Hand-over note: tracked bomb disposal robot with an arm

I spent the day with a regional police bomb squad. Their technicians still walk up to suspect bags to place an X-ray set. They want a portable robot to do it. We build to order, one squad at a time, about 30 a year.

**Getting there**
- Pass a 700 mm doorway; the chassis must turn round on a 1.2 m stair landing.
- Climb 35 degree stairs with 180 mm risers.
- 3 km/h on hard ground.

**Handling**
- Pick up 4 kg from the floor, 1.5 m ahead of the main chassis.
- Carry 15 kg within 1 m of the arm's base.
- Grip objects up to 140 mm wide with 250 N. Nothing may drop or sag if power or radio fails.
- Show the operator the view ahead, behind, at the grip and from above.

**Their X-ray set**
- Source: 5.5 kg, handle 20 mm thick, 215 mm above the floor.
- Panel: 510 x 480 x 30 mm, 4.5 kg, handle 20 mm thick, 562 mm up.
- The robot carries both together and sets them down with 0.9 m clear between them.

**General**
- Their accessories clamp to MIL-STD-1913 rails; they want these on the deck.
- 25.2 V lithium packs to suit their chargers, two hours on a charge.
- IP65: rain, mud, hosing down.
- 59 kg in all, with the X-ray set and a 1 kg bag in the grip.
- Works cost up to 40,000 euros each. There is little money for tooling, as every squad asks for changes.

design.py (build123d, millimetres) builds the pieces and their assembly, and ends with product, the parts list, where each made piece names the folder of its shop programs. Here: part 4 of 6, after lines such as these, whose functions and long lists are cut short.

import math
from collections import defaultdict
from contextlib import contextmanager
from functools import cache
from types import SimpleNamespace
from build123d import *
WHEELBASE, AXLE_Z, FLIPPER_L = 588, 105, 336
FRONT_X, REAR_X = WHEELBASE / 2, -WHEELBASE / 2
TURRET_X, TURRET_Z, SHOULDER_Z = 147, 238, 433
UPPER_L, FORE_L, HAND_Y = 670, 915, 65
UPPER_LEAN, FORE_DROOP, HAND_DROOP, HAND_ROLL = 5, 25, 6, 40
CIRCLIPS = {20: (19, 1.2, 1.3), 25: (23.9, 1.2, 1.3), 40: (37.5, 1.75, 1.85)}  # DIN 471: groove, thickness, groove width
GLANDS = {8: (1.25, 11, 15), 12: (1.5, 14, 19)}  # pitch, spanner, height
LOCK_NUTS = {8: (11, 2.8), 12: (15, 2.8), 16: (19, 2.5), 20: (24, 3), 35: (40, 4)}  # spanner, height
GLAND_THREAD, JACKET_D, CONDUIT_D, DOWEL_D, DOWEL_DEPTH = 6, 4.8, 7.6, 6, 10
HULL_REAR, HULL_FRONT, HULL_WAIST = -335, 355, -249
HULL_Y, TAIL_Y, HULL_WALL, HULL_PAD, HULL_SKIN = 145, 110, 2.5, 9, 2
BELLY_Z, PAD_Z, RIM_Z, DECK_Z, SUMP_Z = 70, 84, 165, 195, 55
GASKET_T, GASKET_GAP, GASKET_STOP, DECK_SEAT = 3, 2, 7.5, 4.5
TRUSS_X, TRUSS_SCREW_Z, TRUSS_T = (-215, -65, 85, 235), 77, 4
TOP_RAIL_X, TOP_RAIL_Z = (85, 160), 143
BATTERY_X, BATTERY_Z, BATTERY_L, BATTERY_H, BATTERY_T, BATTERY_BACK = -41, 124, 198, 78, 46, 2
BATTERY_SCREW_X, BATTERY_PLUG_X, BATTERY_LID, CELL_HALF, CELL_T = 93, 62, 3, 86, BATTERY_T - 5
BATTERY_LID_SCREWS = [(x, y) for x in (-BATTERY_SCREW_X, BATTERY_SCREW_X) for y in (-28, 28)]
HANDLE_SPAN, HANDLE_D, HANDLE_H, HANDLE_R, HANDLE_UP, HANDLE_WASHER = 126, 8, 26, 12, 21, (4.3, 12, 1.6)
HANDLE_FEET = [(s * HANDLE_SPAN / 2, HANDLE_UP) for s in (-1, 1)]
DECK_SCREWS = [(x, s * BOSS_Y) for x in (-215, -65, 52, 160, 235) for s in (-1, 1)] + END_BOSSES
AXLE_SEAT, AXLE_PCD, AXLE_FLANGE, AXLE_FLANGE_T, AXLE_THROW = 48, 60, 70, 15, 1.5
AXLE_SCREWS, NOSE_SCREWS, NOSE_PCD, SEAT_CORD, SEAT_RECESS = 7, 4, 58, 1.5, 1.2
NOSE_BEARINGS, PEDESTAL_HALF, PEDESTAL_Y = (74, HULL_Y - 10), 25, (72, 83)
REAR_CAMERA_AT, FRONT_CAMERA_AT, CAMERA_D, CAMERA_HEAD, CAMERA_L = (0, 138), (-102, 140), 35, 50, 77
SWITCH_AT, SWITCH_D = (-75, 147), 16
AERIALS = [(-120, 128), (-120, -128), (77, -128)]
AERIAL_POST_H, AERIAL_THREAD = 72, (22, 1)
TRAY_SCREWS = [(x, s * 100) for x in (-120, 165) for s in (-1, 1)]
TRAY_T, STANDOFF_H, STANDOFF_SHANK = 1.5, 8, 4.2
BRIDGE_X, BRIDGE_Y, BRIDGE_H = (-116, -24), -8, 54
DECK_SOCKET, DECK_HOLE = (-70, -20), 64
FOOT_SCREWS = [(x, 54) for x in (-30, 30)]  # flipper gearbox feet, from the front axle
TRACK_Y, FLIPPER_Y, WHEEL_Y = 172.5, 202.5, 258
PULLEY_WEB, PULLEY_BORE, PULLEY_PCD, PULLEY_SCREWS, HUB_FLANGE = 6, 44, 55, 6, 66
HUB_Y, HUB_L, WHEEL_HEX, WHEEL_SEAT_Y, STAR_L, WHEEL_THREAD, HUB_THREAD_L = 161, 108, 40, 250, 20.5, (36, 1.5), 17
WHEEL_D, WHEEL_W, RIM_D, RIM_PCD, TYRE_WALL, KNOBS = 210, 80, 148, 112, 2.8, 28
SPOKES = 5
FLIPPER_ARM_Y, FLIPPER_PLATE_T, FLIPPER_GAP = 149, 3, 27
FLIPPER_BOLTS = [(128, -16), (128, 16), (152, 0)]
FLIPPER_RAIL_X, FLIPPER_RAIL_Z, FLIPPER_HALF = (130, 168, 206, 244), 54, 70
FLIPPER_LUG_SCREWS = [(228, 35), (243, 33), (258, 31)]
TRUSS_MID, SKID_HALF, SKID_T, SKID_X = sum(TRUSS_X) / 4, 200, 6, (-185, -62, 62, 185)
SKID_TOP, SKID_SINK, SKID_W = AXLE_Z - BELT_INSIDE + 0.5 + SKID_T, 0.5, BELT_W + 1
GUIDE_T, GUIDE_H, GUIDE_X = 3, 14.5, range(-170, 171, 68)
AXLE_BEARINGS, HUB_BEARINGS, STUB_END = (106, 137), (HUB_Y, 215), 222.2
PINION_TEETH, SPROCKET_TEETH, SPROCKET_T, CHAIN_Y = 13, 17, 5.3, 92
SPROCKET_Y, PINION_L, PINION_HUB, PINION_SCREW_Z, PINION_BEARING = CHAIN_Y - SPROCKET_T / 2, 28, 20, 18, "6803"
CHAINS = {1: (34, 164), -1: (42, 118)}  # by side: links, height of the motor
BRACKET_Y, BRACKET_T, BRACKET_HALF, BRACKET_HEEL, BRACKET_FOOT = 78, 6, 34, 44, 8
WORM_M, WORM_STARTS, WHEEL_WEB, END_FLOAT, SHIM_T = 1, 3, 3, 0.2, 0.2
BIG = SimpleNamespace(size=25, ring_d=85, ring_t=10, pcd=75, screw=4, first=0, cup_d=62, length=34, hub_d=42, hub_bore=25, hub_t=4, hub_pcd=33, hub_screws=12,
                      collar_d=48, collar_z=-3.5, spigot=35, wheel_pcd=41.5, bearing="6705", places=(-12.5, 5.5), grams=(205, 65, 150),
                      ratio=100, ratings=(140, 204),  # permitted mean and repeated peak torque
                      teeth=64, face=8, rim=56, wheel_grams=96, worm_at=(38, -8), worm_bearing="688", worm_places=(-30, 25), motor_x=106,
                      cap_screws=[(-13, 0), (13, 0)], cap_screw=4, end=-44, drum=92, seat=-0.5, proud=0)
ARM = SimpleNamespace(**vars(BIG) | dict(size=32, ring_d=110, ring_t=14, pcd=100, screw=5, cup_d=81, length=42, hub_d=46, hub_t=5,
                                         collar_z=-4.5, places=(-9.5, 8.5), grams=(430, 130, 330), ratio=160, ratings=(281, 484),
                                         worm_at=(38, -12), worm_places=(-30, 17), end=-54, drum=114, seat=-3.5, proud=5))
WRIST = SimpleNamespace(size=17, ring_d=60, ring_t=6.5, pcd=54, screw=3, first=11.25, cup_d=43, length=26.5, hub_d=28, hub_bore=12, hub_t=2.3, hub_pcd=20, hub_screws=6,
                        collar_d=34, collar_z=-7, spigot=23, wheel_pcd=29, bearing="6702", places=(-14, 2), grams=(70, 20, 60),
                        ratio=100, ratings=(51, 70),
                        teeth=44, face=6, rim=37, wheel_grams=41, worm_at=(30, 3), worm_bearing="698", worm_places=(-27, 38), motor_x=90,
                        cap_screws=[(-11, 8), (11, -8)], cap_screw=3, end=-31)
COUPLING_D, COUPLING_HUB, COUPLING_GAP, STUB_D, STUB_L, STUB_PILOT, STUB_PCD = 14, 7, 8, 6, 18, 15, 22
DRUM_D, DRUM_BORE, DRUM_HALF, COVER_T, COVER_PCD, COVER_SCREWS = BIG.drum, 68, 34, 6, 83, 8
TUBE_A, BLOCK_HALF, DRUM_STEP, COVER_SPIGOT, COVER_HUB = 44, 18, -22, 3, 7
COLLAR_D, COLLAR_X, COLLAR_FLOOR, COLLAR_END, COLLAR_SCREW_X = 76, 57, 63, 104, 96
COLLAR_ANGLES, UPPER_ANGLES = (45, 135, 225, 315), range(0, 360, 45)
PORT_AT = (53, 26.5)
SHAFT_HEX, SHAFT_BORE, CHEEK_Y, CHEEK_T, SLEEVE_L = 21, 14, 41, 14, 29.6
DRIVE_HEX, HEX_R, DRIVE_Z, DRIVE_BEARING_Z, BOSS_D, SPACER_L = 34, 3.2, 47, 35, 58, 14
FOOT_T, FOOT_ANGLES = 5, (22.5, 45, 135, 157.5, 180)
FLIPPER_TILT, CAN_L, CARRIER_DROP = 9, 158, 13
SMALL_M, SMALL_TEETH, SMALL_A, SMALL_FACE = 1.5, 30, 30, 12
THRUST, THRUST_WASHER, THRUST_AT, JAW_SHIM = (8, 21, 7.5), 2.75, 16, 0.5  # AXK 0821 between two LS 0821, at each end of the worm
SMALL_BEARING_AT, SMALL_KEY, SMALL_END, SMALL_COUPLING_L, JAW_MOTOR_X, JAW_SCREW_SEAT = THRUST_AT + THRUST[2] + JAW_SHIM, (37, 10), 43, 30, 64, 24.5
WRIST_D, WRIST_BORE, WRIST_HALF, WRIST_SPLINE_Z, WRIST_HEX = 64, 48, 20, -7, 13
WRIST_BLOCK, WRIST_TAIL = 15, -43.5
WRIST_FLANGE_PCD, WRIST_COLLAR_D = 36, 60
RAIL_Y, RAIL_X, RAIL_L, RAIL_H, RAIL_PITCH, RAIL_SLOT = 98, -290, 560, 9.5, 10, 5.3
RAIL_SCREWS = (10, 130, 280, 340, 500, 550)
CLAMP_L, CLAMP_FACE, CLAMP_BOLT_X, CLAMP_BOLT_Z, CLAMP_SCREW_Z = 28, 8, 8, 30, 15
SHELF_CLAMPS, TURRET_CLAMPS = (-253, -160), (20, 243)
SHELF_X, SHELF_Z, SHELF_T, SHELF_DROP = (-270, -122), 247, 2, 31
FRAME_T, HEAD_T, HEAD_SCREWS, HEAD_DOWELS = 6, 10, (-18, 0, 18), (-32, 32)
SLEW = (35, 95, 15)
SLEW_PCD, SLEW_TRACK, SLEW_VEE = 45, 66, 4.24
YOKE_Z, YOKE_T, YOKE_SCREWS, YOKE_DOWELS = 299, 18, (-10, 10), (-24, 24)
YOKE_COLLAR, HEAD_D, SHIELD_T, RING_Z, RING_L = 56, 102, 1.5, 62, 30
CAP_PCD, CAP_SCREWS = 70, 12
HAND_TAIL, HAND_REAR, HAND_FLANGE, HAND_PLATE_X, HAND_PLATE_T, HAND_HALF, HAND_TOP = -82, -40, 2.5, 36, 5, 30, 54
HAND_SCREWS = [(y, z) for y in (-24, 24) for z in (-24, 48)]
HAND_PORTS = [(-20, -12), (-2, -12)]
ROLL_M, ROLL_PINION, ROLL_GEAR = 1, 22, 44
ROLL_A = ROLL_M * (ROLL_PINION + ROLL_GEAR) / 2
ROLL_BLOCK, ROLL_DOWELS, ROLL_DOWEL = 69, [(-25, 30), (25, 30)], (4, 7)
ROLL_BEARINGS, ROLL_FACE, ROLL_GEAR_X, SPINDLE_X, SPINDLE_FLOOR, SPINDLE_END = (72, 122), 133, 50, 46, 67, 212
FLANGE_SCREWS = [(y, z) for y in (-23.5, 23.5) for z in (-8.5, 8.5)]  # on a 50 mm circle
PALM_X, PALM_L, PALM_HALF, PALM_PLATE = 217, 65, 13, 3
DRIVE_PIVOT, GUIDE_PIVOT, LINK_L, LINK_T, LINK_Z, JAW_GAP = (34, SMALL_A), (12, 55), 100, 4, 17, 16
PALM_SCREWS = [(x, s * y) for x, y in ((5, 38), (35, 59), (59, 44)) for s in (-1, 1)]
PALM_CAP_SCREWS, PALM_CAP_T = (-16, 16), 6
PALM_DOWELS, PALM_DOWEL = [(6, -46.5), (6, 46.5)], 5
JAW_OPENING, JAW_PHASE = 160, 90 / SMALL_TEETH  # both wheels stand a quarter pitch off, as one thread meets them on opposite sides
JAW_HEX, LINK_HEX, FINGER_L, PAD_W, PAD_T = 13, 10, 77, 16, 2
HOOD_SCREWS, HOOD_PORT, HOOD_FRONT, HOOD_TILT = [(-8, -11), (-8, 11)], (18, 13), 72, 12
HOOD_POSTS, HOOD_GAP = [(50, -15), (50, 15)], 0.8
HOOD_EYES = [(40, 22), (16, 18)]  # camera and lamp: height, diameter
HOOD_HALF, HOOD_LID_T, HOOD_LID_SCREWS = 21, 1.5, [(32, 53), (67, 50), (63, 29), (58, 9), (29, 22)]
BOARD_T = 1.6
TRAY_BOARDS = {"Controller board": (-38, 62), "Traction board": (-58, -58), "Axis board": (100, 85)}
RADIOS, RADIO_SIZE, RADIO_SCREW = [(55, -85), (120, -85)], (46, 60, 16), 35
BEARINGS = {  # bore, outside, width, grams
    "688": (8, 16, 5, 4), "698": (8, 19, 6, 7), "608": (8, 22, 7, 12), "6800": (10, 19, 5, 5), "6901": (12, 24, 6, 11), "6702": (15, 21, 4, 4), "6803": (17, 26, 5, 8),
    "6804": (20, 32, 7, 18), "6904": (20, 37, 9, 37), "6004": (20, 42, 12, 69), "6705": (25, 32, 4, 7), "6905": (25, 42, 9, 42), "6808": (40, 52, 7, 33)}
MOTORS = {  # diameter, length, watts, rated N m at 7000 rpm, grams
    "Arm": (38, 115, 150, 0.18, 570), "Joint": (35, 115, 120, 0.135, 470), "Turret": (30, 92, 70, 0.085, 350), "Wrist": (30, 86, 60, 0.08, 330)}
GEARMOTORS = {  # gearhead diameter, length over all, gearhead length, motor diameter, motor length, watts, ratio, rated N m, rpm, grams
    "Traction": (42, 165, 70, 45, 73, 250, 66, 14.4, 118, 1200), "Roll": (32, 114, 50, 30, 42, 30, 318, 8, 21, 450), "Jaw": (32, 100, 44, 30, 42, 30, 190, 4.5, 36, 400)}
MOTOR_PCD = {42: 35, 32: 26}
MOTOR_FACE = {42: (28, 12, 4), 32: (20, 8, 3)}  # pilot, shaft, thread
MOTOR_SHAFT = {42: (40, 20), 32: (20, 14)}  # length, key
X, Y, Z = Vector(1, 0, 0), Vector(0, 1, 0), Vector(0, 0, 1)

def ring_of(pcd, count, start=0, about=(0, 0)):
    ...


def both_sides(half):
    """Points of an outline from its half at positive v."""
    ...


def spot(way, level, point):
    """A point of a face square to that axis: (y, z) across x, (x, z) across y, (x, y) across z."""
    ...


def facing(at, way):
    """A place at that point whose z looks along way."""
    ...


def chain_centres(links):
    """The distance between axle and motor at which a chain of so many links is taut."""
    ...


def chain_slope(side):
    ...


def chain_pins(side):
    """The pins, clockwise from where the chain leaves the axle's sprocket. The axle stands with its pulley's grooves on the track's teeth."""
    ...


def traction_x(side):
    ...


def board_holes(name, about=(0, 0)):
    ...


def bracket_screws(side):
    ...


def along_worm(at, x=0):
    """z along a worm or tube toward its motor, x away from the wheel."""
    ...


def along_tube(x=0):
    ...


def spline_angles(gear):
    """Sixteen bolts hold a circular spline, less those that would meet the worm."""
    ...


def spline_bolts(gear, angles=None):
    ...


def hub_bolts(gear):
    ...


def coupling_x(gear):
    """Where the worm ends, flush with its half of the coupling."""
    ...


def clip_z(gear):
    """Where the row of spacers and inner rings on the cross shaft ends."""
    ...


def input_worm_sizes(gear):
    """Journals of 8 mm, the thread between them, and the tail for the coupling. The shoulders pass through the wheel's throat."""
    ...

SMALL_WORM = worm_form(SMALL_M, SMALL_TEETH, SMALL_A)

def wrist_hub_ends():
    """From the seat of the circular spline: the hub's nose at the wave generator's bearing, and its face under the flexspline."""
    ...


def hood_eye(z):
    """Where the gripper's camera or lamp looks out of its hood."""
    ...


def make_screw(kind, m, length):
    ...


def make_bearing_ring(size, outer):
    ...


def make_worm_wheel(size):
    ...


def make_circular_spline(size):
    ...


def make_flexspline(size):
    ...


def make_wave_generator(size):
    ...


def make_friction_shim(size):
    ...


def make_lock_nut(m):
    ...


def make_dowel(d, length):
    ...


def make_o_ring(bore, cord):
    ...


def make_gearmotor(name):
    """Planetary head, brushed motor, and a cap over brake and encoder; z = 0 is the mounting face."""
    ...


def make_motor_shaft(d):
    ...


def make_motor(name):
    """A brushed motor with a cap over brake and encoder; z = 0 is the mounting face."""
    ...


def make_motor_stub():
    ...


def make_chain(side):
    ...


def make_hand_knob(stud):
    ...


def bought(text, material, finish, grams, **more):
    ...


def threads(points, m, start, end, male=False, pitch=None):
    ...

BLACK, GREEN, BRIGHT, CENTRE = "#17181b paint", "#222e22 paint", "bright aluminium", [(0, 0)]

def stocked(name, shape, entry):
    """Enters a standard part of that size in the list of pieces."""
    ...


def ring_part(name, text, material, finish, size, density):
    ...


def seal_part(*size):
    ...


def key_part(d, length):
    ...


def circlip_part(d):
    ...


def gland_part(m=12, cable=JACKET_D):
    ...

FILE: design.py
def nut_part(m, pitch):
    return stocked(f"Lock nut M{m}", (make_lock_nut, m), bought(f"hex lock nut M{m}x{pitch}", "brass", "nickel", round(m * m / 100, 1),
                                                                 threads=threads(CENTRE, m, 0, LOCK_NUTS[m][1], pitch=pitch)))


def o_ring_part(*size):
    return stocked("O-ring {}x{}".format(*size), (make_o_ring, *size), {"bought": "ORING {}x{}".format(*size), "material": "rubber NBR", "finish": "black rubber"})


def knob_part(stud):
    return stocked(f"Hand knob M8x{stud}", (make_hand_knob, stud), bought(f"star knob 44 mm, M8 x {stud}", "PA6", "black plastic", 35, threads=threads(CENTRE, 8, 0, -stud, True)))


def gearmotor_parts(name):
    d, *_, watts, ratio, torque, rpm, grams = GEARMOTORS[name]
    text, m = f"planetary gear motor {d} mm, 24 V {watts} W, {ratio} to 1, {rpm} rpm, {torque} N m, encoder" + ", spring brake" * (name != "Jaw"), MOTOR_FACE[d][2]
    return (stocked(f"{name} motor", (make_gearmotor, name), bought(text, "steel", "grey zinc steel", grams - d // 3,
            threads=threads(ring_of(MOTOR_PCD[d], 4, 45), m, 0, -2.5 * m))),
            stocked(f"{name} motor shaft", (make_motor_shaft, d), bought(text, "steel", "steel", d // 3)))


def motor_parts(name):
    d, _, watts, torque, grams = MOTORS[name]
    text = f"DC motor {d} mm, 24 V {watts} W, 7000 rpm, {torque} N m, multi-turn absolute encoder, spring brake"
    return (stocked(f"{name} motor", (make_motor, name), bought(text, "steel", "grey zinc steel", grams - 6, threads=threads(ring_of(STUB_PCD, 4, 45), 3, 0, -7.5))),
            stocked(f"{name} motor shaft", (make_motor_stub,), bought(text, "steel", "steel", 6)))


def strain_wave_parts(gear):
    text = "strain wave gear set size {}, {} to 1, hollow wave generator, {} N m mean, {} N m peak".format(gear.size, gear.ratio, *gear.ratings)
    tapped = {"threads": threads(ring_of(gear.wheel_pcd, 4, 45), 3, gear.collar_z, gear.collar_z + 6)}
    parts = ("Circular spline", make_circular_spline, {}), ("Flexspline", make_flexspline, {}), ("Wave generator", make_wave_generator, tapped)
    return [stocked(f"{name} {gear.size}x{gear.ratio}", (make, gear.size), bought(text, "alloy steel", "ground steel", grams, **more))
            for (name, make, more), grams in zip(parts, gear.grams)]

def worm_wheel_part(gear):
    text = f"throated worm wheel DIN 3975, CuSn12, module {WORM_M}, {gear.teeth} teeth, for a {WORM_STARTS}-start worm of {2 * gear.worm_at[0] - WORM_M * gear.teeth} mm, finish-bored"
    return stocked(f"Worm wheel {gear.teeth}", (make_worm_wheel, gear.size), bought(text, "phosphor bronze", "bronze", gear.wheel_grams))


def shim_part(gear):
    return stocked(f"Friction shim {gear.size}", (make_friction_shim, gear.size), bought(f"diamond-coated friction shim for a size {gear.size} flexspline", "steel", "nickel", gear.size / 25))


# ---------------------------------------------------------------- placing the copies, in their order of assembly

PLACES, BODIES, STEPS = defaultdict(list), defaultdict(list, hull=[]), [[]]
JOINS, JOINTS, COUPLES, DRIVES, LOOPS, PARTS = [], [], [], [], [], {}


class Frame:
    """Coordinates on one body, in which copies are placed."""

    def __init__(self, body, place=Location()):
        self.body, self.place = body, place

    def __mul__(self, place):
        return Frame(self.body, self.place * place)

    def on(self, body):
        return Frame(body, self.place)

    def up(self, z):
        return self * Pos(0, 0, z)

    def point(self, *p):
        return [round(v, 3) for v in (self.place * Pos(*(p or (0, 0, 0)))).position]

    def way(self, v):
        return [round(c, 6) for c in (self.place * Pos(Vector(v))).position - self.place.position]

    def copy(self, piece):
        PLACES[piece].append(self.place)
        BODIES[self.body].append(f"{piece}-{len(PLACES[piece])}")
        return BODIES[self.body][-1]

    def step(self, copies, way, travel, **how):
        STEPS[-1].append({"put": copies, **({"from": self.way(way), "travel": travel} if way is not None and STEPS[-1] else {}), **how})

    def put(self, piece, way=Z, travel=60, join=None, **how):
        name = self.copy(piece)
        self.step([name], way, travel, **how)
        if join:
            JOINS.append([name, *join])
        return name

    def unit(self, fixed, moving, output, way=Z, travel=60):
        pair = [self.copy(fixed), output.copy(moving)]
        self.step(pair, way, travel)
        return pair

    @contextmanager
    def group(self, name, way=Z, travel=100, **how):
        STEPS.append([])
        yield
        steps = STEPS.pop()
        STEPS[-1].append({"group": name, "steps": steps})
        self.step(["@" + name], way, travel, **how)

    def screws(self, kind, m, length, way, level, points, then=None, strong=False):
        standard = {"Cap": "ISO4762", "Button": "ISO7380", "Countersunk": "ISO10642", "Set": "ISO4026", "Tapping": "TAPPING"}[kind]
        size = f"{'M' * (kind != 'Tapping')}{m}x{length}"
        material, finish = ("alloy steel 12.9", "zinc steel") if strong else ("stainless steel 304", "stainless steel")
        piece = stocked(f"{kind} screw {size}" + " high-tensile" * strong, (make_screw, standard, m, length), {"bought": f"{standard} {size}", "material": material, "finish": finish})
        how = {"path": [self.way(way * (length + 1)), self.way(then)]} if then else {}
        self.step([(self * facing(spot(way, level, p), way)).copy(piece) for p in points], None if then else way, length + 1, **how)

    def nuts(self, way, level, points):
        self.step([(self * facing(spot(way, level, p), way)).copy("Insert nut") for p in points], way, 10)

    def dowels(self, through, way, level, points, into, d=DOWEL_D, depth=DOWEL_DEPTH):
        """Pins through a plate of that thickness, pressed into the copy whose face lies at level."""
        length = through + depth
        piece = stocked(f"Dowel {d}x{length}", (make_dowel, d, length), {"bought": f"ISO2338 {d}x{length}", "material": "stainless steel 420", "finish": "stainless steel"})
        pins = [(self * facing(spot(way, level, p), way)).up(-depth).copy(piece) for p in points]
        self.step(pins, way, length + 1)
        JOINS.extend([pin, into, "press"] for pin in pins)

    def radial_screws(self, m, length, d, angles=COLLAR_ANGLES):
        for a in angles:
            (self * Rot(0, 0, a)).screws("Button", m, length, X, d / 2, CENTRE)

    def bearing(self, size, outer, inner, way=Z, travel=60, seat=None, journal=None):
        """One ring is pressed, into seat or onto journal; the other slides up to its shoulder."""
        bore, d, width, grams = BEARINGS[size]
        text = f"sealed ball bearing {size}, {bore} x {d} x {width}"
        pieces = [stocked(f"Bearing {size} {ring}", (make_bearing_ring, size, ring == "outer"), bought(text, "bearing steel", "ground steel", round(grams * share))) for ring,
                  share in (("outer", 0.7), ("inner", 0.3))]
        rings = self.on(outer).unit(*pieces, self.on(inner), way, travel)
        JOINS.extend([ring, other, "press"] for ring, other in zip(rings, (seat, journal)) if other)
        return rings


def upright(at, side):
    """z looks out to that side, y up."""
    return facing(at, side * Y) * Rot(0, 0, 90 + 90 * side)


def hinge(name, on, frame, axis=Z, limits=None):
    JOINTS.append({"name": name, "type": "hinge", "on": on, "moves": frame.body, "at": frame.point(), "axis": frame.way(axis), **({"range": list(limits)} if limits else {})})


def drive(joint, motor, rated, peak, speed, brake=True):
    PARTS[joint + " motor"] = motor[0]
    DRIVES.append({"joint": joint, "by": motor, "rated": rated, "peak": peak, "speed": speed, "brake": brake})


def fit_coupling_hub(frame):
    frame.put("Coupling hub", Z, 50)
    frame.screws("Set", 3, 4, -X, -COUPLING_D / 2, [(0, -COUPLING_HUB / 2)])


def screwed_in(line, lead):
    """A throated wheel can't slide into mesh: the worm comes in from the cap's end, and is screwed through it."""
    return {"path": [line.way(-30 * Z), line.way(-110 * Z)], "lead": round(lead, 4), "at": line.point()}


def fit_far_bearing(name, box, gear):
    """It can't pass the wheel, and so goes in first."""
    PARTS[name + " far bearing"] = (box * along_worm(gear.worm_at, gear.worm_places[1])).bearing(gear.worm_bearing, box.body, f"{name} worm", -Z, 100)[1]


def fit_input_worm(name, box, gear, piece, cap):
    """A sleeve from the collar's side backs the far bearing while the worm is drawn into it."""
    line = box * along_worm(gear.worm_at)
    turning = line.on(f"{name} worm")
    with line.group(f"{name} worm set", None, **screwed_in(line, input_worm_sizes(gear)[0][0])):
        worm = turning.put(piece, join=(PARTS[name + " far bearing"], "press"))
        line.up(gear.worm_places[0]).bearing(gear.worm_bearing, line.body, turning.body, -Z, 40, journal=worm)
    hinge(turning.body, line.body, turning)
    line.up(gear.end).put(cap, -Z)
    line.screws("Cap", gear.cap_screw, 2 * gear.cap_screw + 4, -Z, gear.end - 4, gear.cap_screws)
    fit_coupling_hub(turning.up(coupling_x(gear)))
    turning.up(coupling_x(gear)).put("Coupling spider", Z, 50)
    return worm


def fit_wave_generator(name, seat, output, gear, piece, way):
    """It runs on the output shaft in two bearings, and carries the worm's wheel."""
    wave = (seat * Rot(0, 0, 90 + 180 / gear.teeth)).on(f"{name} wave")
    with seat.group(f"{name} wave generator", way, 70):
        cam = wave.put(piece)
        wave.up(gear.places[0]).bearing(gear.bearing, wave.body, output, -Z, 10, cam)
        if gear is not WRIST:
            wave.on(output).up(gear.places[1] - SPACER_L).put("Wave spacer", Z, 25)
        wave.up(gear.places[1]).bearing(gear.bearing, wave.body, output, Z, 10, cam)
        toothed = wave.up(gear.collar_z - gear.face / 2).put(worm_wheel_part(gear), -Z, 15)
        wave.screws("Cap", 3, 8, -Z, gear.collar_z - WHEEL_WEB, ring_of(gear.wheel_pcd, 4, 45))
    return cam, toothed


def gear_train(name, box, gear, ratio, worm, wheel, cam, cup):
    """At 72 % in the worm stage and 65 % in the strain wave gear, the joint gets 0.47 of the motor's torque times both ratios."""
    hinge(f"{name} wave", box.body, box.on(f"{name} wave"))
    COUPLES.append({"follows": f"{name} wave", "drive": name, "ratio": ratio, "between": [cam, cup], "unit": True})
    COUPLES.append({"follows": f"{name} worm", "drive": f"{name} wave", "ratio": gear.teeth / WORM_STARTS, "between": [worm, wheel]})


def large_piece(gear, piece):
    """The pieces that differ between the two large gearboxes."""
    return piece if gear is BIG else "Arm " + piece.lower().removeprefix("gear ")


def big_gearbox(name, gear, box, cross, sense, idle=None, foot=None, port=0):
    """Returns the cross shaft; sense is -1 where the joint counts against the shaft's turn in its housing."""
    spline, flexspline, generator = strain_wave_parts(gear)
    seat, face, bearing = box.up(gear.seat), DRUM_HALF + COVER_T, DRIVE_BEARING_Z + gear.proud
    box.put(large_piece(gear, "Gear housing"))
    fit_far_bearing(name, box, gear)
    with box.group(f"{name} output", Z, 110):
        spindle = cross.put(large_piece(gear, "Cross shaft"))
        cross.up(bearing).bearing("6808", box.body, cross.body, Z, 25, journal=spindle)
        cross.up(gear.seat + gear.length).put(shim_part(gear), -Z, 100)
        cup = cross.up(gear.seat).put(flexspline, -Z, 100)
        cross.screws("Cap", 4, 12, -Z, gear.seat + gear.length - gear.hub_t, hub_bolts(gear), strong=True)
        cross.up(clip_z(gear)).put(circlip_part(25), -Z, 85)
        cross.up(clip_z(gear) - END_FLOAT - SPACER_L).put("Wave spacer", -Z, 85)
        seat.put(spline, -Z, 75)
        cam, wheel = fit_wave_generator(name, seat, cross.body, gear, generator, -Z)
    with box.group(f"{name} drive cover", Z, 60):
        cover = box.put(large_piece(gear, "Drive cover"))
        box.up(bearing + 7).put(seal_part(40, 50, 4), Z, 10, (cover, "press"))
        box.up(29.5).put(o_ring_part(gear.ring_d - 3, 2), -Z, 25)
    bolts = spline_bolts(gear, [a for a in spline_angles(gear) if not (foot and a in FOOT_ANGLES)])
    box.screws("Cap", gear.screw, 45 + gear.proud, Z, face - gear.screw, bolts, strong=True)
    if foot:
        foot.put("Drive foot")
        box.screws("Cap", 4, 55, Z, face + FOOT_T, spline_bolts(gear, FOOT_ANGLES), strong=True)
    cross.up(gear.seat + gear.places[0] - SPACER_L).put("Wave spacer", -Z)
    lid, piece, screwed = idle or (box * Rot(0, 0, FLIPPER_TILT) * facing((0, 0, -DRUM_HALF), -Z), "Gear cover", True)
    with lid.group(f"{name} idle cover", Z, 40):
        plate = lid.put(piece)
        lid.up(-COVER_HUB).bearing("6905", box.body, cross.body, -Z, 15, plate)
        lid.up(2).put(seal_part(25, 35, 4), Z, 30, (plate, "press"))
    if screwed:
        lid.screws("Cap", 4, 10, Z, COVER_T - 4, ring_of(COVER_PCD, COVER_SCREWS))
    worm = fit_input_worm(name, box, gear, large_piece(gear, "Worm"), large_piece(gear, "Worm cap"))
    if port:
        entries = {s: box * facing((COLLAR_X, PORT_AT[0], s * PORT_AT[1]), -X) for s in (-1, 1)}
        entries[-port].put("Blanking plug", Z, GLAND_THREAD + 1)
        PARTS[name + " gland"] = entries[port].put(gland_part(), Z, GLAND_THREAD + 1)
    gear_train(name, box, gear, -sense * gear.ratio, worm, wheel, cam, cup)
    PARTS[name + " cover"] = cover
    return spindle


def motor_set(name, box, gear, kind, sleeve, centre):
    """A motor with its half of the coupling, on its sleeve."""
    face = box * along_worm(gear.worm_at, gear.motor_x) * Rot(180, 0, 0)
    output = (face * Rot(0, 0, 90)).on(f"{name} worm")
    motor = face.unit(*motor_parts(kind), output)
    fit_coupling_hub(output.up(STUB_L))
    (box * along_worm((centre, 0), gear.motor_x)).put(sleeve, -Z, 30)
    face.screws("Cap", 3, 10, Z, 4, ring_of(STUB_PCD, 4, 45))
    return motor


def fit_collar_screws(box):
    (box * along_tube(COLLAR_SCREW_X)).radial_screws(5, 10, COLLAR_D, UPPER_ANGLES)


def fit_board(name, frame, piece, kind="Tapping"):
    PARTS[name] = frame.put(piece)
    frame.screws(*(("Tapping", 2.9, 9.5) if kind == "Tapping" else ("Cap", 3, 6)), Z, BOARD_T, board_holes(piece))


def fit_camera(name, frame, piece="Drive camera", join=None):
    PARTS[name] = frame.put(piece, Z, 90, join)
    frame.up(14).put("Camera glass", Z, 10, (PARTS[name], "glue"))


def fit_gland(name, frame, m, cable, wall=3):
    PARTS[name] = frame.put(gland_part(m, cable), Z, 10)
    (frame.up(-wall) * Rot(180, 0, 0)).put(nut_part(m, GLANDS[m][0]), Z, 5)


def fit_plug(name, frame):
    PARTS[name + " plug"] = frame.put(f"{name.title()} plug", Z, 12, (PARTS[name + " socket"], "snap"))


SIDES = {1: "left", -1: "right"}


def lay_out_drives(hull):
    box = hull * Pos(FRONT_X, 0, AXLE_Z) * Rot(0, -FLIPPER_TILT, 0) * upright((0, 0, 0), 1)
    cross = (hull * facing((FRONT_X, 0, AXLE_Z), Y)).on("flippers")
    with hull.group("flipper drive", Z, 130):
        feet = {s: hull * upright((FRONT_X, s * DRUM_HALF, AXLE_Z), s) for s in SIDES}
        spindle = big_gearbox("flippers", BIG, box, cross, -1, idle=(feet[-1], "Gear foot", True), foot=feet[1])
        with box.group("flipper motor", X):
            motor = motor_set("flippers", box, BIG, "Joint", "Motor sleeve", TUBE_A)
            (box * along_tube(COLLAR_FLOOR)).put("Stub tube", -Z, 90)
        fit_collar_screws(box)
        cross.put("Drive sleeve", join=(spindle, "glue"))
        (hull * facing((FRONT_X, -CHEEK_Y, AXLE_Z), -Y)).on("flippers").put("Shaft sleeve")
    hinge("flippers", "hull", cross, -Z, (-70, 110))
    drive("flippers", motor, 120, 160, 20)
    for s, side in SIDES.items():
        nose = hull * facing((FRONT_X, 0, AXLE_Z), s * Y)
        wall = hull * upright((FRONT_X, s * HULL_Y, AXLE_Z), s)
        with nose.group(f"{side} flipper shaft", Z, 110):
            half = nose.on("flippers").put("Flipper shaft")
            for y, way in zip(NOSE_BEARINGS, (-Z, Z)):
                nose.up(y).bearing("6905", "hull", "flippers", way, 100, journal=half)
            with nose.group(f"{side} nose carrier"):
                carrier = wall.put("Nose carrier")
                wall.up(-1).put(seal_part(25, 35, 4), Z, 20, (carrier, "press"))
                wall.up(-SEAT_RECESS / 2).put(o_ring_part(AXLE_SEAT, SEAT_CORD), -Z, 15)
        wall.screws("Countersunk", 4, 8, Z, 3, ring_of(NOSE_PCD, NOSE_SCREWS, 45))
    hull.screws("Cap", 5, 20, Z, PAD_Z + 13, [(FRONT_X + x, s * y) for x, y in FOOT_SCREWS for s in SIDES])  # once the half axles have lined the gearbox up

    for s, side in SIDES.items():
        links, z = CHAINS[s]
        (centres, _), pins = chain_centres(links), chain_pins(s)
        run = hull * facing((REAR_X, 0, AXLE_Z), s * Y) * Rot(0, 0, chain_slope(s))
        axle = (run * Rot(0, 0, math.degrees(math.atan2(pins[-1][1], pins[-1][0])))).on(f"{side} axle")
        wall = hull * upright((REAR_X, s * TAIL_Y, AXLE_Z), s)
        with axle.group(f"{side} rear axle"):
            stub = axle.put("Rear axle")
            axle.up(AXLE_BEARINGS[1]).bearing("6004", "hull", axle.body, -Z, 70, journal=stub)
            housing = wall.put("Axle housing", -Z, 80)
            axle.up(AXLE_BEARINGS[0]).bearing("6004", "hull", axle.body, -Z, 40, journal=stub)
            axle.on("hull").up(AXLE_BEARINGS[1] + 12).put(seal_part(25, 42, 7), Z, 50, (housing, "press"))
            axle.up(CHAIN_Y + 7).put(key_part(20, 12), X, 40)
            axle.up(HUB_Y + 15).put(key_part(20, 20), X, 40)
            (wall * Pos(0, AXLE_THROW, -SEAT_RECESS / 2)).put(o_ring_part(AXLE_SEAT, SEAT_CORD), -Z, 40)
        wall.screws("Cap", 4, 20, Z, AXLE_FLANGE_T, ring_of(AXLE_PCD, AXLE_SCREWS, 90, (0, AXLE_THROW)))
        big = axle.up(SPROCKET_Y).put("Axle sprocket", -Z, 25)
        axle.up(SPROCKET_Y - CIRCLIPS[20][1]).put(circlip_part(20), -Z, 10)
        far = max(pins)
        pinion = (run * Pos(centres, 0, 0) * Rot(0, 0, math.degrees(math.atan2(far[1], far[0] - centres)))).on(f"{side} pinion")
        face = hull * facing((traction_x(s), s * BRACKET_Y, z), s * Y)
        with hull.group(f"{side} traction motor", Z, 110):
            (hull * Pos(traction_x(s), s * BRACKET_Y, PAD_Z) * Rot(0, 0, 90 - 90 * s)).put("High motor bracket" if s > 0 else "Low motor bracket")
            motor = face.unit(*gearmotor_parts("Traction"), pinion.up(BRACKET_Y), -Z, 60)
            face.screws("Countersunk", 4, 12, Z, BRACKET_T, ring_of(MOTOR_PCD[42], 4, 45))
            length, key = MOTOR_SHAFT[42]
            pinion.up(BRACKET_Y + length - 2 - key / 2).put(key_part(12, key), X, 30)
            with pinion.group(f"{side} motor sprocket"):
                small = pinion.up(SPROCKET_Y).put("Motor sprocket")
                pinion.up(SPROCKET_Y).bearing(PINION_BEARING, pinion.body, "hull", -Z, 20, small)
            pinion.screws("Set", 3, 4, -X, -PINION_HUB / 2, [(0, SPROCKET_Y + PINION_SCREW_Z)])
        hull.screws("Cap", 5, 16, Z, PAD_Z + BRACKET_FOOT, bracket_screws(s))
        chain = run.up(CHAIN_Y).put(stocked(f"Chain {links}", (make_chain, s),
                                            bought(f"roller chain 06B-1, simplex, {links} pitches", "steel", "grey steel", round(3.9 * links))), None, in_place="opened")
        hinge(f"{side} drive", "hull", axle, s * Z)
        hinge(pinion.body, "hull", pinion, s * Z)
        COUPLES.append({"follows": pinion.body, "drive": f"{side} drive", "between": [small, big], "belt": chain})
        drive(f"{side} drive", motor, 18, 25, 540)
        PARTS[side + " axle"] = axle


def lay_out_electrics(hull):
    for s, side in SIDES.items():
        PARTS[side + " socket"] = (hull * facing((BATTERY_X - s * BATTERY_PLUG_X, s * HULL_Y, BATTERY_Z), s * Y)).put("Battery socket", Z, 30)
        (hull * facing((BATTERY_X - s * BATTERY_PLUG_X, s * (HULL_Y - HULL_WALL), BATTERY_Z), -s * Y)).put(nut_part(20, 1.5), Z, 15)
    for name, way, x, at in (("rear camera", -X, HULL_REAR, REAR_CAMERA_AT), ("front camera", X, HULL_FRONT, FRONT_CAMERA_AT)):
        eye = hull * facing((x, *at), way)
        fit_camera(name, eye)
        (eye.up(-HULL_WALL) * Rot(180, 0, 0)).put(nut_part(CAMERA_D, 1.5), Z, CAMERA_L)
    PARTS["switch"] = (hull * facing((HULL_REAR, *SWITCH_AT), -X)).put("Main switch")
    (hull * facing((HULL_REAR + HULL_WALL, *SWITCH_AT), X)).put(nut_part(SWITCH_D, 1), Z, 25)
    tray = hull.up(PAD_Z)
    with tray.group("electronics", Z, 110):
        sheet = tray.put("Tray")
        feet = [(x, y + s * RADIO_SCREW) for x, y in RADIOS for s in SIDES]
        posts = [(tray * Pos(*p)).copy("Standoff") for p in feet + [p for name, at in TRAY_BOARDS.items() for p in board_holes(name, at)]]
        tray.step(posts, -Z, 20)
        JOINS.extend([post, sheet, "press"] for post in posts)
        (tray * Pos(0, BRIDGE_Y)).put("Tie bridge")
        tray.screws("Tapping", 2.9, 9.5, -Z, 0, [(x, BRIDGE_Y) for x in BRIDGE_X])
        for name, (piece, at) in zip(("controller", "traction", "hull driver"), TRAY_BOARDS.items()):
            fit_board(name, tray * Pos(*at, STANDOFF_H), piece, "Cap")
        for piece, at in zip(("Data radio", "Video radio"), RADIOS):
            PARTS[piece.lower()] = (tray * Pos(*at, STANDOFF_H)).put(piece)
        tray.screws("Cap", 3, 6, Z, STANDOFF_H + BOARD_T, feet)
    tray.screws("Cap", 4, 8, Z, TRAY_T, TRAY_SCREWS)
    hull.up(RIM_Z).put("Deck gasket", join=("Hull-1", "glue"))
    with hull.group("deck", Z, 60):
        deck = hull.put("Deck")
        for k, at in enumerate(AERIALS):
            with hull.group(f"aerial post {k + 1}", Z, 20):
                (hull * Pos(*at, DECK_Z)).put("Aerial post")
                (hull * Pos(*at, DECK_Z - HULL_SKIN / 2)).put(o_ring_part(10, 1.5), -Z, 12)
            under = hull * facing((*at, DECK_Z - HULL_SKIN), -Z)
            under.put(ring_part("Post washer", "small washer", "stainless steel 304", "stainless steel", (13, 20, 2), 7.9), Z, 40)
            under.up(2).put(nut_part(12, 1.5), Z, 40)
            PARTS[f"aerial {k + 1}"] = (hull * Pos(*at, DECK_Z + AERIAL_POST_H)).put("Long aerial" if k < 2 else "Short aerial", Z, 20)
        PARTS["deck socket"] = (hull * Pos(*DECK_SOCKET, DECK_Z)).put("Deck socket", Z, 20)
        (hull * facing((*DECK_SOCKET, DECK_Z - HULL_SKIN), -Z)).put(nut_part(20, 1.5), Z, 40)
        (hull * Pos(TURRET_X, 0, DECK_Z)).put("Turret seal", Z, 20, (deck, "glue"))
        for s in SIDES:
            (hull * Pos(RAIL_X, s * RAIL_Y, DECK_Z)).put("Deck rail")
            hull.screws("Cap", 4, 12, Z, DECK_Z + RAIL_H - 4.2, [(RAIL_X + x, s * RAIL_Y) for x in RAIL_SCREWS])
    hull.screws("Cap", 4, 12, Z, RIM_Z + DECK_SEAT, DECK_SCREWS)


def fit_pulley(hub, y, way):
    pulley = hub.up(y).put("Pulley", way, 110)
    hub.screws("Button", 4, 12, way, y + way.Z * PULLEY_WEB / 2, ring_of(PULLEY_PCD, PULLEY_SCREWS))
    return pulley


def fit_wheel(name, hub, end):
    inner = hub.on("flippers" if "front" in name else hub.body)
    inner.up(end).put(ring_part("End washer", "large washer", "stainless steel 304", "stainless steel", (6.6, 22, 2), 7.9), Z, 100)
    inner.screws("Cap", 6, 12, Z, end + 2, CENTRE)
    with hub.group(name + " wheel", Z, 90):
        rim = hub.up(WHEEL_Y).put("Rim")
        hub.up(WHEEL_SEAT_Y).put("Wheel star")
        hub.screws("Button", 4, 8, Z, WHEEL_SEAT_Y + 4, ring_of(RIM_PCD, SPOKES))
        with hub.group(name + " tyre", -Z):
            tyre = hub.up(WHEEL_Y).put("Tyre", join=(rim, "glue"))
            hub.up(WHEEL_Y).put("Tyre foam", Z, 90)
    hub.up((HUB_Y + HUB_L + WHEEL_SEAT_Y + STAR_L) / 2).put(o_ring_part(WHEEL_THREAD[0], 2), Z, 20)  # seals the hub, and keeps the screw from shaking loose
    hub.up(WHEEL_SEAT_Y + STAR_L).put("Wheel screw", Z, 20)
    return tyre


def fit_track_guide(truss, s):
    edge = truss * upright((0, TRACK_Y - HULL_Y + s * SKID_W / 2, SKID_TOP), s)
    edge.put("Track guide", Z, 6)
    edge.screws("Tapping", 2.9, 13, Z, GUIDE_T, [(x, -SKID_T / 2) for x in GUIDE_X])


def fit_belt(frame, piece, cords):
    """It is laid round its two pulleys while these are still loose."""
    with frame.group(f"{piece.lower()} {len(PLACES[piece]) + 1}", None, in_place="wound"):
        return frame.put(piece, None, join=(frame.put(cords), "overmould"), in_place="poured")


def lay_out_side(hull, s, side):
    truss = hull * Pos(TRUSS_MID, s * HULL_Y, 0) * Rot(0, 0, 90 - 90 * s)
    with truss.group(f"{side} track frame", Y):
        truss.put("Track frame")
        (truss * Pos(0, TRACK_Y - HULL_Y, SKID_TOP - SKID_T)).put("Track skid", -Z)
        bolts = [(x, TRACK_Y - HULL_Y) for x in SKID_X]
        truss.screws("Countersunk", 4, 16, -Z, SKID_TOP - SKID_T + SKID_SINK, bolts)
        truss.nuts(Z, SKID_TOP + TRUSS_T, bolts)
        fit_track_guide(truss, -1)
    hull.screws("Button", 5, 10, s * Y, s * (HULL_Y + TRUSS_T), [(x, TRUSS_SCREW_Z) for x in TRUSS_X])
    (hull * Pos(sum(TOP_RAIL_X) / 2, s * HULL_Y, TOP_RAIL_Z) * Rot(0, 0, 90 - 90 * s)).put("Top rail", Y)
    hull.screws("Button", 5, 12, s * Y, s * (HULL_Y + 5), [(x, TOP_RAIL_Z) for x in TOP_RAIL_X])
    pack = hull * upright((BATTERY_X, s * (HULL_Y + BATTERY_BACK), BATTERY_Z), s)
    with pack.group(f"{side} battery"):
        pack.put("Battery case")
        pack.put("Cell block")
        pack.up(CELL_T).put("Cell pad")
        with pack.group(f"{side} battery lid"):
            pack.up(BATTERY_T - BATTERY_LID).put("Battery lid")
            washer = ring_part("Handle washer", "thick washer DIN 7349", "stainless steel 304", "stainless steel", HANDLE_WASHER, 7.9)
            pack.step([(pack * Pos(*p, BATTERY_T)).copy(washer) for p in HANDLE_FEET], Z, 10)
            (pack * Pos(0, HANDLE_UP, BATTERY_T + HANDLE_WASHER[2])).put("Battery handle")
            pack.screws("Countersunk", 4, 12, -Z, BATTERY_T - BATTERY_LID, HANDLE_FEET)
        pack.screws("Button", 3, 10, Z, BATTERY_T, BATTERY_LID_SCREWS)
    pack.screws("Cap", 5, 55, Z, BATTERY_T, [(a * BATTERY_SCREW_X, 0) for a in SIDES])

    flipper = (hull * facing((FRONT_X, 0, AXLE_Z), s * Y)).on("flippers")
    idler = (flipper * Pos(FLIPPER_L, 0, FLIPPER_Y)).on(f"{side} idler")
    inner, outer = FLIPPER_Y - FLIPPER_GAP / 2, FLIPPER_Y + FLIPPER_GAP / 2
    front, rear = flipper.on(f"{side} front hub"), PARTS[side + " axle"]
    with flipper.group(f"{side} running gear"):  # hubs and flipper slide on and off their axles together, inside the endless belts
        front_tube = front.put("Front hub")
        for y, way in zip(HUB_BEARINGS, (-Z, Z)):
            front.up(y).bearing("6804", front.body, "flippers", way, 80, front_tube)
        main, second = fit_pulley(front, TRACK_Y, -Z), fit_pulley(front, FLIPPER_Y, Z)
        with rear.group(f"{side} rear hub"):
            rear.put("Rear hub")
            driver = fit_pulley(rear, TRACK_Y, -Z)
        track = fit_belt(hull * facing((REAR_X, s * TRACK_Y, AXLE_Z), -Y), "Track", "Track cords")
        with idler.group(f"{side} idler wheel"):
            hub = idler.put("Idler hub")
            for z, way in ((-10, -Z), (4, Z)):
                idler.up(z).bearing("6901", idler.body, "flippers", way, 30, hub)
            tip = fit_pulley(idler, 0, Z)
            idler.on("flippers").put("Idler axle")
            for z, way in ((0.1 - FLIPPER_GAP / 2, -Z), (10, Z)):
                idler.on("flippers").up(z).put("Idler spacer", way)
        band = fit_belt((hull * facing((FRONT_X, s * FLIPPER_Y, AXLE_Z), -Y)).on("flippers"), "Flipper belt", "Flipper cords")
        flipper.up(inner - FLIPPER_PLATE_T).put("Flipper plate", -Z)
        flipper.up(FLIPPER_ARM_Y + 10).put("Hub spacer", -Z)
        flipper.up(FLIPPER_ARM_Y).put("Flipper arm", -Z)
        flipper.step([(flipper * Pos(*p, inner)).copy("Flipper spacer") for p in FLIPPER_BOLTS]
                     + [(flipper.up(FLIPPER_Y) * Rot(a, 0, 0)).copy("Flipper rail") for a in (0, 180)], Z, 40)
        flipper.up(outer).put("Flipper plate")
        flipper.screws("Button", 6, 45, Z, outer + FLIPPER_PLATE_T, FLIPPER_BOLTS)
        bolts = [(x, a * FLIPPER_RAIL_Z) for x in FLIPPER_RAIL_X for a in SIDES]
        flipper.screws("Button", 4, 40, Z, outer + FLIPPER_PLATE_T, bolts)
        flipper.nuts(-Z, inner - FLIPPER_PLATE_T, bolts)
        for way, y in ((Z, outer + FLIPPER_PLATE_T), (-Z, inner - FLIPPER_PLATE_T)):
            flipper.screws("Button", 6, 10, way, y, [(FLIPPER_L, 0)])
            flipper.screws("Tapping", 2.9, 9.5, way, y, both_sides(FLIPPER_LUG_SCREWS))
    fit_track_guide(truss, 1)
    hinge(front.body, "flippers", front, s * Z)
    hinge(idler.body, "flippers", idler, s * Z)
    COUPLES.append({"follows": front.body, "drive": f"{side} drive", "between": [main, driver], "belt": track})
    COUPLES.append({"follows": idler.body, "drive": front.body, "between": [tip, second], "belt": band})
    return [[f"{side} drive", fit_wheel(f"{side} rear", rear, HUB_Y + 30)], [front.body, fit_wheel(f"{side} front", front, STUB_END)]]


def fit_clamps(hull, places):
    for x in places:
        for s in SIDES:
            clamp = hull * Pos(x, s * RAIL_Y, DECK_Z) * Rot(0, 0, 90 - 90 * s)
            clamp.put("Rail clamp", None, path=[clamp.way((0, -4, 0)), clamp.way((0, 0, 40))])
            clamp.put("Clamp jaw", Y, 8)
            clamp.screws("Cap", 5, 16, Y, 17, [(0, CLAMP_SCREW_Z)])


def lay_out_turret(hull):
    fit_clamps(hull, SHELF_CLAMPS + TURRET_CLAMPS)
    hull.up(SHELF_Z).put("Shelf")
    turret = (hull * Pos(TURRET_X, 0, 0)).on("turret")
    head, box = hull * Pos(TURRET_X, 0, TURRET_Z + DRUM_HALF), hull * Pos(TURRET_X, 0, TURRET_Z) * Rot(0, 180, 0)
    with hull.group("turret drive"):
        spindle = big_gearbox("turret", BIG, box, box.on("turret"), -1, idle=(head, "Turret head", False))
        cup, brushes = box.put("Slip ring cup", join=(PARTS["turret cover"], "glue")), box.up(RING_Z) * Rot(0, 180, 0)
        PARTS["turret ring"], PARTS["turret rotor"] = ring = brushes.unit("Turret slip ring", "Turret slip ring rotor", brushes.on("turret"), -Z, 30)
        JOINS.extend([[ring[0], cup, "glue"], [ring[1], spindle, "glue"]])
        (head.up(HEAD_T) * Rot(0, 0, -FLIPPER_TILT)).unit("Slewing outer ring", "Slewing inner ring", head.up(HEAD_T).on("turret") * Rot(0, 0, 22.5))
        head.screws("Cap", 4, 30, Z, HEAD_T + SLEW[2] - 4.4, ring_of(COVER_PCD, COVER_SCREWS, -FLIPPER_TILT))
        head.up(HEAD_T + SLEW[2] - 0.75).put(o_ring_part(SLEW[1], 3), Z, 10)
        line = box * along_tube()
        with line.group("turret motor"):
            motor = motor_set("turret", box, BIG, "Turret", "Motor sleeve", TUBE_A)
            line.up(COLLAR_FLOOR).put("Motor can", Z, 160)
            PARTS["can gland"] = line.up(COLLAR_FLOOR + CAN_L).put(gland_part(), Z, 10)
        fit_collar_screws(box)
        for s in SIDES:
            (hull * facing((0, s * (RAIL_Y + CLAMP_FACE + FRAME_T / 2) + FRAME_T / 2, 0), -Y)).put("Turret frame", -s * Z)
            head.dowels(FRAME_T, s * Y, s * (RAIL_Y + CLAMP_FACE), [(x, HEAD_T / 2) for x in HEAD_DOWELS], "Turret head-1")
            head.screws("Cap", 5, 20, s * Y, s * (RAIL_Y + CLAMP_FACE + FRAME_T), [(x, HEAD_T / 2) for x in HEAD_SCREWS])
    for places, thick, length in ((SHELF_CLAMPS, SHELF_T, 10), (TURRET_CLAMPS, FRAME_T, 16)):
        for s in SIDES:
            hull.screws("Button", 5, length, s * Y, s * (RAIL_Y + CLAMP_FACE + thick), [(x + a * CLAMP_BOLT_X, DECK_Z + CLAMP_BOLT_Z) for x in places for a in SIDES])
    base = turret.up(YOKE_Z)
    with base.group("yoke base", Z, 60):
        plate = base.put("Yoke base", join=(spindle, "glue"))
        base.put("Turret shield", -Z, 30, (plate, "glue"))
    base.screws("Cap", 4, 25, Z, YOKE_T - 5, ring_of(SLEW_PCD, 8, 22.5), strong=True)
    PARTS["arm socket"] = base.up(YOKE_T).put("Arm socket", Z, 20, ("Yoke base-1", "glue"))
    fit_plug("deck", hull * Pos(*DECK_SOCKET, DECK_Z) * Rot(0, 0, 180))
    hinge("turret", "hull", base, Z, (-180, 180))
    drive("turret", motor, 60, 90, 20)
    return turret.up(SHOULDER_Z)


def lay_out_upper_arm(yoke):
    upper = (yoke * Rot(0, UPPER_LEAN - 90, 0)).on("upper arm")
    fore = (upper * Pos(UPPER_L, 0, 0) * Rot(0, 90 - UPPER_LEAN + FORE_DROOP, 0)).on("forearm")
    boxes = {"shoulder": upper * upright((0, 0, 0), -1), "elbow": upper * upright((UPPER_L, 0, 0), 1)}
    middle, motors = upper * Pos(UPPER_L / 2, 0, TUBE_A), {}

    def cheek(s, piece, join=None):
        face = yoke * upright((0, s * CHEEK_Y, 0), s)
        face.put(piece, Z, 30, join)
        face.dowels(CHEEK_T, Z, 0, [(x, YOKE_Z + YOKE_T / 2 - SHOULDER_Z) for x in YOKE_DOWELS], "Yoke base-1")
        face.screws("Cap", 8, 16, Z, CHEEK_T - 7, [(x, YOKE_Z + YOKE_T / 2 - SHOULDER_Z) for x in YOKE_SCREWS])
        face.up(CHEEK_T).put("Shoulder cap")
        face.screws("Cap", 3, 12, Z, CHEEK_T + 6.5, ring_of(CAP_PCD, CAP_SCREWS))

    cheek(1, "Yoke cheek")
    (yoke * upright((0, CHEEK_Y + CHEEK_T, 0), 1)).put("Cable guard", Z, 20, ("Yoke cheek-1", "glue"))
    with yoke.group("upper arm", None, path=[yoke.way(-30 * Y), yoke.way(150 * Z)]):
        carrier = middle.put("Upper carrier")
        fit_board("upper driver", middle.up(-CARRIER_DROP), "Axis board")
        for name, box in boxes.items():
            with box.group(name + " motor", -X, 30):
                motors[name] = motor_set(name, box, ARM, "Arm", "Arm motor sleeve", TUBE_A)
            JOINS.append([carrier, motors[name][0], "glue"])
        (boxes["shoulder"] * along_tube(COLLAR_FLOOR)).put("Upper tube", Z, 620)
        for (name, box), cross, s in zip(boxes.items(), (yoke * upright((0, 0, 0), -1), fore * upright((0, 0, 0), 1)), (-1, 1)):
            with box.group(name + " gearbox", -X):
                PARTS[name + " shaft"] = big_gearbox(name, ARM, box, cross, -s, port=s)
            if name == "shoulder":  # the elbow's end is only screwed: both motors and their board slide out there
                JOINS.append(["Arm housing-1", "Upper tube-1", "glue"])
            fit_collar_screws(box)
    fit_plug("arm", yoke.up(YOKE_Z + YOKE_T - SHOULDER_Z) * Rot(0, 0, 25))
    cheek(-1, "Yoke drive cheek", (PARTS["shoulder shaft"], "glue"))
    hinge("shoulder", "turret", upper, Y, (-95, 95))
    hinge("elbow", "upper arm", fore, -Y, (-64, 116))
    for name, motor in motors.items():
        drive(name, motor, 280, 320, 12)  # the peak is what the driver's limit of 7 A gives
    return fore

def lay_out_gripper(roll):
    palm = roll * Pos(PALM_X, 0, 0)
    worm = palm * Pos(*DRIVE_PIVOT) * Rot(0, 0, 180) * along_worm((SMALL_A, 0)) * Rot(0, 0, SMALL_TEETH * JAW_PHASE)
    face = palm * facing((DRIVE_PIVOT[0] - JAW_MOTOR_X, 0, 0), X)
    output = (worm.up(JAW_MOTOR_X) * Rot(180, 0, 0)).on("jaws worm")
    with roll.group("jaw motor", X, 140):
        face.put("Jaw motor mount")
        motor = face.unit(*gearmotor_parts("Jaw"), output, -Z)
        face.screws("Cap", 3, 30, Z, JAW_SCREW_SEAT, ring_of(MOTOR_PCD[32], 4, 45))
        output.up(11).put(key_part(8, 14), None, path=[output.way((2, 0, 0)), output.way((0, 0, 30))])
    halves = {side: palm * Rot(90 - 90 * s, 0, 0) for s, side in SIDES.items()}
    turning, shim = worm.on("jaws worm"), ring_part("Bearing shim", "peelable shim", "stainless steel 304", "stainless steel", (17, 21.9, JAW_SHIM), 7.9)
    with roll.group("gripper", X):
        palm.put("Palm")
        palm.dowels(PALM_PLATE, Z, PALM_HALF, PALM_DOWELS, "Palm-1", PALM_DOWEL, 2 * PALM_HALF + PALM_PLATE)
        worm.up(SMALL_BEARING_AT).bearing("608", worm.body, turning.body, -Z, 70)
        worm.up(SMALL_BEARING_AT - JAW_SHIM).put(shim, -Z, 70)
        worm.up(THRUST_AT).unit("Thrust bearing", "Thrust bearing washer", turning.up(THRUST_AT), -Z, 70)
        wheels = {}
        for s, side in SIDES.items():
            pivot = (palm * Pos(DRIVE_PIVOT[0], s * DRIVE_PIVOT[1])).on(f"{side} drive link")
            with pivot.group(f"{side} jaw wheel", Z, 50):
                pivot.put("Jaw shaft")
                wheels[s] = (pivot * Rot(0, 0, JAW_PHASE)).put("Jaw wheel")
        for side, half in halves.items():
            with half.group(f"{side} palm plate", Z, 30):
                plate = half.up(PALM_HALF).put("Palm plate")
                for s in SIDES:
                    (half * Pos(DRIVE_PIVOT[0], s * DRIVE_PIVOT[1], PALM_HALF)).put("Jaw bush", Z, 20, (plate, "press"))
                    (half * Pos(DRIVE_PIVOT[0], s * DRIVE_PIVOT[1], LINK_Z - 0.5)).put(o_ring_part(14, 1.2), Z, 10)  # seals against the drive link
            half.screws("Countersunk", 3, 8, Z, PALM_HALF + PALM_PLATE, PALM_SCREWS)
        screw, near = turning.put("Small worm", None, **screwed_in(worm, SMALL_WORM[0])), worm * Rot(180, 0, 0)
        hinge(turning.body, worm.body, turning)
        near.up(THRUST_AT).unit("Thrust bearing", "Thrust bearing washer", near.up(THRUST_AT).on(turning.body))
        near.up(SMALL_BEARING_AT - JAW_SHIM).put(shim)  # peeled until the worm turns without end float
        near.up(SMALL_BEARING_AT).bearing("608", worm.body, turning.body)
        (palm * facing((PALM_L, 0, 0), X)).put("Palm cap")
        palm.screws("Cap", 4, 12, X, PALM_L + PALM_CAP_T, [(y, 0) for y in PALM_CAP_SCREWS], strong=True)
        turning.up(SMALL_KEY[0]).put(key_part(8, SMALL_KEY[1]), None, path=[turning.way((2, 0, 0)), turning.way((0, 0, 30))])
        turning.up(SMALL_BEARING_AT + 7).put("Small coupling", join=(screw, "glue"))
        for side, half in halves.items():
            link, guide = (half * Pos(*DRIVE_PIVOT)).on(f"{side} drive link"), (half * Pos(*GUIDE_PIVOT)).on(f"{side} guide link")
            finger = (link * Pos(LINK_L, 0)).on(f"{side} finger")
            guide.put("Link pin")
            for s in (-1, 1):
                z = s * (LINK_Z + LINK_T / 2) - LINK_T / 2
                link.up(z).put("Drive link", s * Z)
                guide.up(z).put("Guide link", s * Z)
                if s < 0:
                    link.step([(f * Pos(LINK_L, 0)).copy("Link pin") for f in (link, guide)], Z, 60)
                    with finger.group(finger.body + " with pad"):
                        tip = finger.put("Finger")
                        (finger * facing((0, JAW_GAP / 2 + PAD_T - DRIVE_PIVOT[1], 0), -Y)).put("Finger pad", Z, 10, (tip, "glue"))
                link.up(s * (LINK_Z + LINK_T + 0.5) - 0.5).put(ring_part("Link washer", "large washer", "stainless steel 304", "stainless steel", (4.3, 15, 1), 7.9), s * Z)
                link.screws("Button", 4, 8, s * Z, s * (LINK_Z + LINK_T + 1), CENTRE)
                link.screws("Button", 4, 10, s * Z, s * (LINK_Z + LINK_T), [(LINK_L, 0)])
                guide.screws("Button", 4, 10, s * Z, s * (LINK_Z + LINK_T), [(0, 0), (LINK_L, 0)])
            shut, wide = (math.degrees(math.asin((gap - JAW_GAP) / 2 / LINK_L)) for gap in (0, JAW_OPENING))
            hinge("jaws" if side == "left" else link.body, "gripper", link, Z, (round(shut + 0.05, 1), round(wide, 1)) if side == "left" else None)
            hinge(guide.body, "gripper", guide)
            hinge(finger.body, link.body, finger)
            LOOPS.append({"between": [finger.body, guide.body], "at": guide.point(LINK_L, 0, 0), "axis": guide.way(Z)})
    for y, z in FLANGE_SCREWS:
        roll.screws("Cap", 4, 16, -X, SPINDLE_END - 5, [(y, z)], (0, 3 * y, 0))
    COUPLES.append({"follows": "jaws worm", "drive": "jaws", "ratio": SMALL_TEETH, "between": [screw, wheels[1]]})
    COUPLES.append({"follows": "right drive link", "drive": "jaws worm", "ratio": 1 / SMALL_TEETH, "between": [wheels[-1], screw]})
    drive("jaws", motor, 60, 75, 7, brake=False)  # both fingers together, 300 N each; worm and gearhead hold the grip without power


def lay_out_hand(wrist):
    PARTS["hand"] = hand = wrist * Pos(0, HAND_Y, 0)
    roll = (hand * Rot(HAND_ROLL, 0, 0)).on("gripper")
    line, turning = hand * facing((0, 0, 0), X), roll * facing((0, 0, 0), X)
    pinion = (line * Pos(0, ROLL_A) * Rot(0, 0, 270 + (90 - HAND_ROLL) * ROLL_GEAR / ROLL_PINION + 180 / ROLL_PINION)).on("roll pinion")
    housing = hand.put("Roll housing")
    with line.group("roll spindle"):
        spindle = turning.put("Roll spindle")
        line.up(ROLL_BEARINGS[1] + 7).put(seal_part(42, 52, 4), -Z, 90, (housing, "press"))
        line.up(ROLL_BEARINGS[1]).bearing("6808", "hand", "gripper", -Z, 90, journal=spindle)
    line.up(ROLL_BEARINGS[0]).bearing("6808", "hand", "gripper", -Z, 60, journal=spindle)
    turning.up(ROLL_BEARINGS[0] - CIRCLIPS[40][1]).put(circlip_part(40), -Z)
    turning.up(ROLL_GEAR_X + 7).put(key_part(20, 12), None, path=[turning.way((5, 0, 0)), turning.way((0, 0, -40))])
    gear = turning.up(ROLL_GEAR_X).put("Roll gear", -Z)
    turning.up(ROLL_GEAR_X - CIRCLIPS[20][1]).put(circlip_part(20), -Z)
    with line.group("roll motor", -Z, 50):
        plate = line.up(HAND_PLATE_X).put("Roll plate")
        motor = (line * Pos(0, ROLL_A, HAND_PLATE_X)).unit(*gearmotor_parts("Roll"), pinion.up(HAND_PLATE_X), -Z)
        line.screws("Button", 3, 10, Z, HAND_PLATE_X + HAND_PLATE_T, ring_of(MOTOR_PCD[32], 4, 45, (0, ROLL_A)))
        pinion.up(HAND_PLATE_X + 11).put(key_part(8, 14), None, path=[pinion.way((2, 0, 0)), pinion.way((0, 0, 30))])
        small = pinion.up(ROLL_GEAR_X - 0.5).put("Roll pinion")
        pinion.screws("Set", 3, 4, -X, -8, [(0, ROLL_GEAR_X - 4.5)])
        PARTS["slip ring"], PARTS["slip ring rotor"] = ring = line.up(HAND_PLATE_X).unit("Slip ring", "Slip ring rotor", turning.up(HAND_PLATE_X), -Z)
        JOINS.extend([[ring[0], plate, "glue"], [ring[1], spindle, "glue"]])
    hand.dowels(HAND_PLATE_T, -X, HAND_PLATE_X + HAND_PLATE_T, ROLL_DOWELS, housing, *ROLL_DOWEL)
    hand.put("Hand body", -X, 120)
    hand.screws("Cap", 3, 40, X, ROLL_BLOCK, HAND_SCREWS)
    lay_out_gripper(roll)
    for k, at in enumerate(HAND_PORTS):
        PARTS[f"hand gland {k + 1}"] = (hand * facing((*at, -HAND_HALF), -Z)).put(gland_part(), Z, 10)
    hand.up(HAND_TOP).put("Hood gasket")
    top = hand.up(HAND_TOP + HOOD_GAP)
    with top.group("gripper camera"):
        hood = top.put("Camera hood")
        for piece, (z, _) in zip(("Gripper camera", "Gripper lamp"), HOOD_EYES):
            PARTS[piece.lower()] = (top * hood_eye(z)).put(piece, Z, 20, (hood, "glue"))
        (top * facing((0, -HOOD_HALF, 0), -Y)).put("Hood lid")
        top.screws("Tapping", 2.9, 9.5, -Y, -HOOD_HALF - HOOD_LID_T, HOOD_LID_SCREWS)
    top.screws("Button", 3, 8, Z, 3, HOOD_SCREWS)
    top.screws("Button", 3, 8, Z, 3, HOOD_POSTS, (0, 0, 55))
    hand.put("Hand cover", -X)
    hand.screws("Button", 3, 8, -X, HAND_REAR - HAND_FLANGE, HAND_SCREWS)
    hinge("wrist roll", "hand", turning.up(ROLL_FACE))
    hinge(pinion.body, "hand", pinion.up(HAND_PLATE_X))
    COUPLES.append({"follows": pinion.body, "drive": "wrist roll", "ratio": -ROLL_GEAR / ROLL_PINION, "between": [small, gear]})
    drive("wrist roll", motor, 15, 20, 60)


def lay_out_wrist(box, wrist):
    """The gearbox is built up on its shaft, from the hand outward."""
    spline, flexspline, generator = strain_wave_parts(WRIST)
    stub = wrist * facing((0, 0, 0), Y)
    seat, output = (frame.up(WRIST_SPLINE_Z) * Rot(0, 180, 0) for frame in (box, stub))
    lay_out_hand(wrist)
    spindle = stub.put("Wrist shaft", -Z)
    stub.screws("Cap", 4, 12, -Z, 31, ring_of(WRIST_FLANGE_PCD, 6), strong=True)
    with box.group("wrist cover", -Z):
        cover = box.up(WRIST_HALF).put("Wrist cover")
        box.up(WRIST_HALF + 2).put(seal_part(24, 32, 4), Z, 20, (cover, "press"))
    box.up(WRIST_HALF - 7).bearing("6904", "forearm", "hand", -Z, 70, journal=spindle)
    stub.up(WRIST_HALF - 7 - CIRCLIPS[20][1]).put(circlip_part(20), -Z)
    cam, wheel = fit_wave_generator("wrist", seat, "hand", WRIST, generator, Z)
    with box.group("wrist gearbox", -Z, 80):
        box.put("Wrist housing")
        fit_far_bearing("wrist", box, WRIST)
    seat.put(spline)
    with seat.group("wrist output"):
        output.put("Wrist hub", join=(spindle, "glue"))
        output.up(wrist_hub_ends()[1]).put(shim_part(WRIST))
        cup = output.put(flexspline)
        output.screws("Cap", 4, 10, Z, WRIST.length, hub_bolts(WRIST), strong=True)
    box.up(WRIST_TAIL).bearing("6800", "forearm", "hand", -Z, 20, journal=spindle)
    seat.put("Wrist cap", Z, 40)
    box.screws("Cap", 3, 50, -Z, -WRIST_HALF - 5, spline_bolts(WRIST), strong=True)
    worm = fit_input_worm("wrist", box, WRIST, "Wrist worm", "Wrist worm cap")
    hinge("wrist", "forearm", wrist, -Y, (HAND_DROOP - FORE_DROOP - 100, HAND_DROOP - FORE_DROOP + 100))
    gear_train("wrist", box, WRIST, WRIST.ratio, worm, wheel, cam, cup)
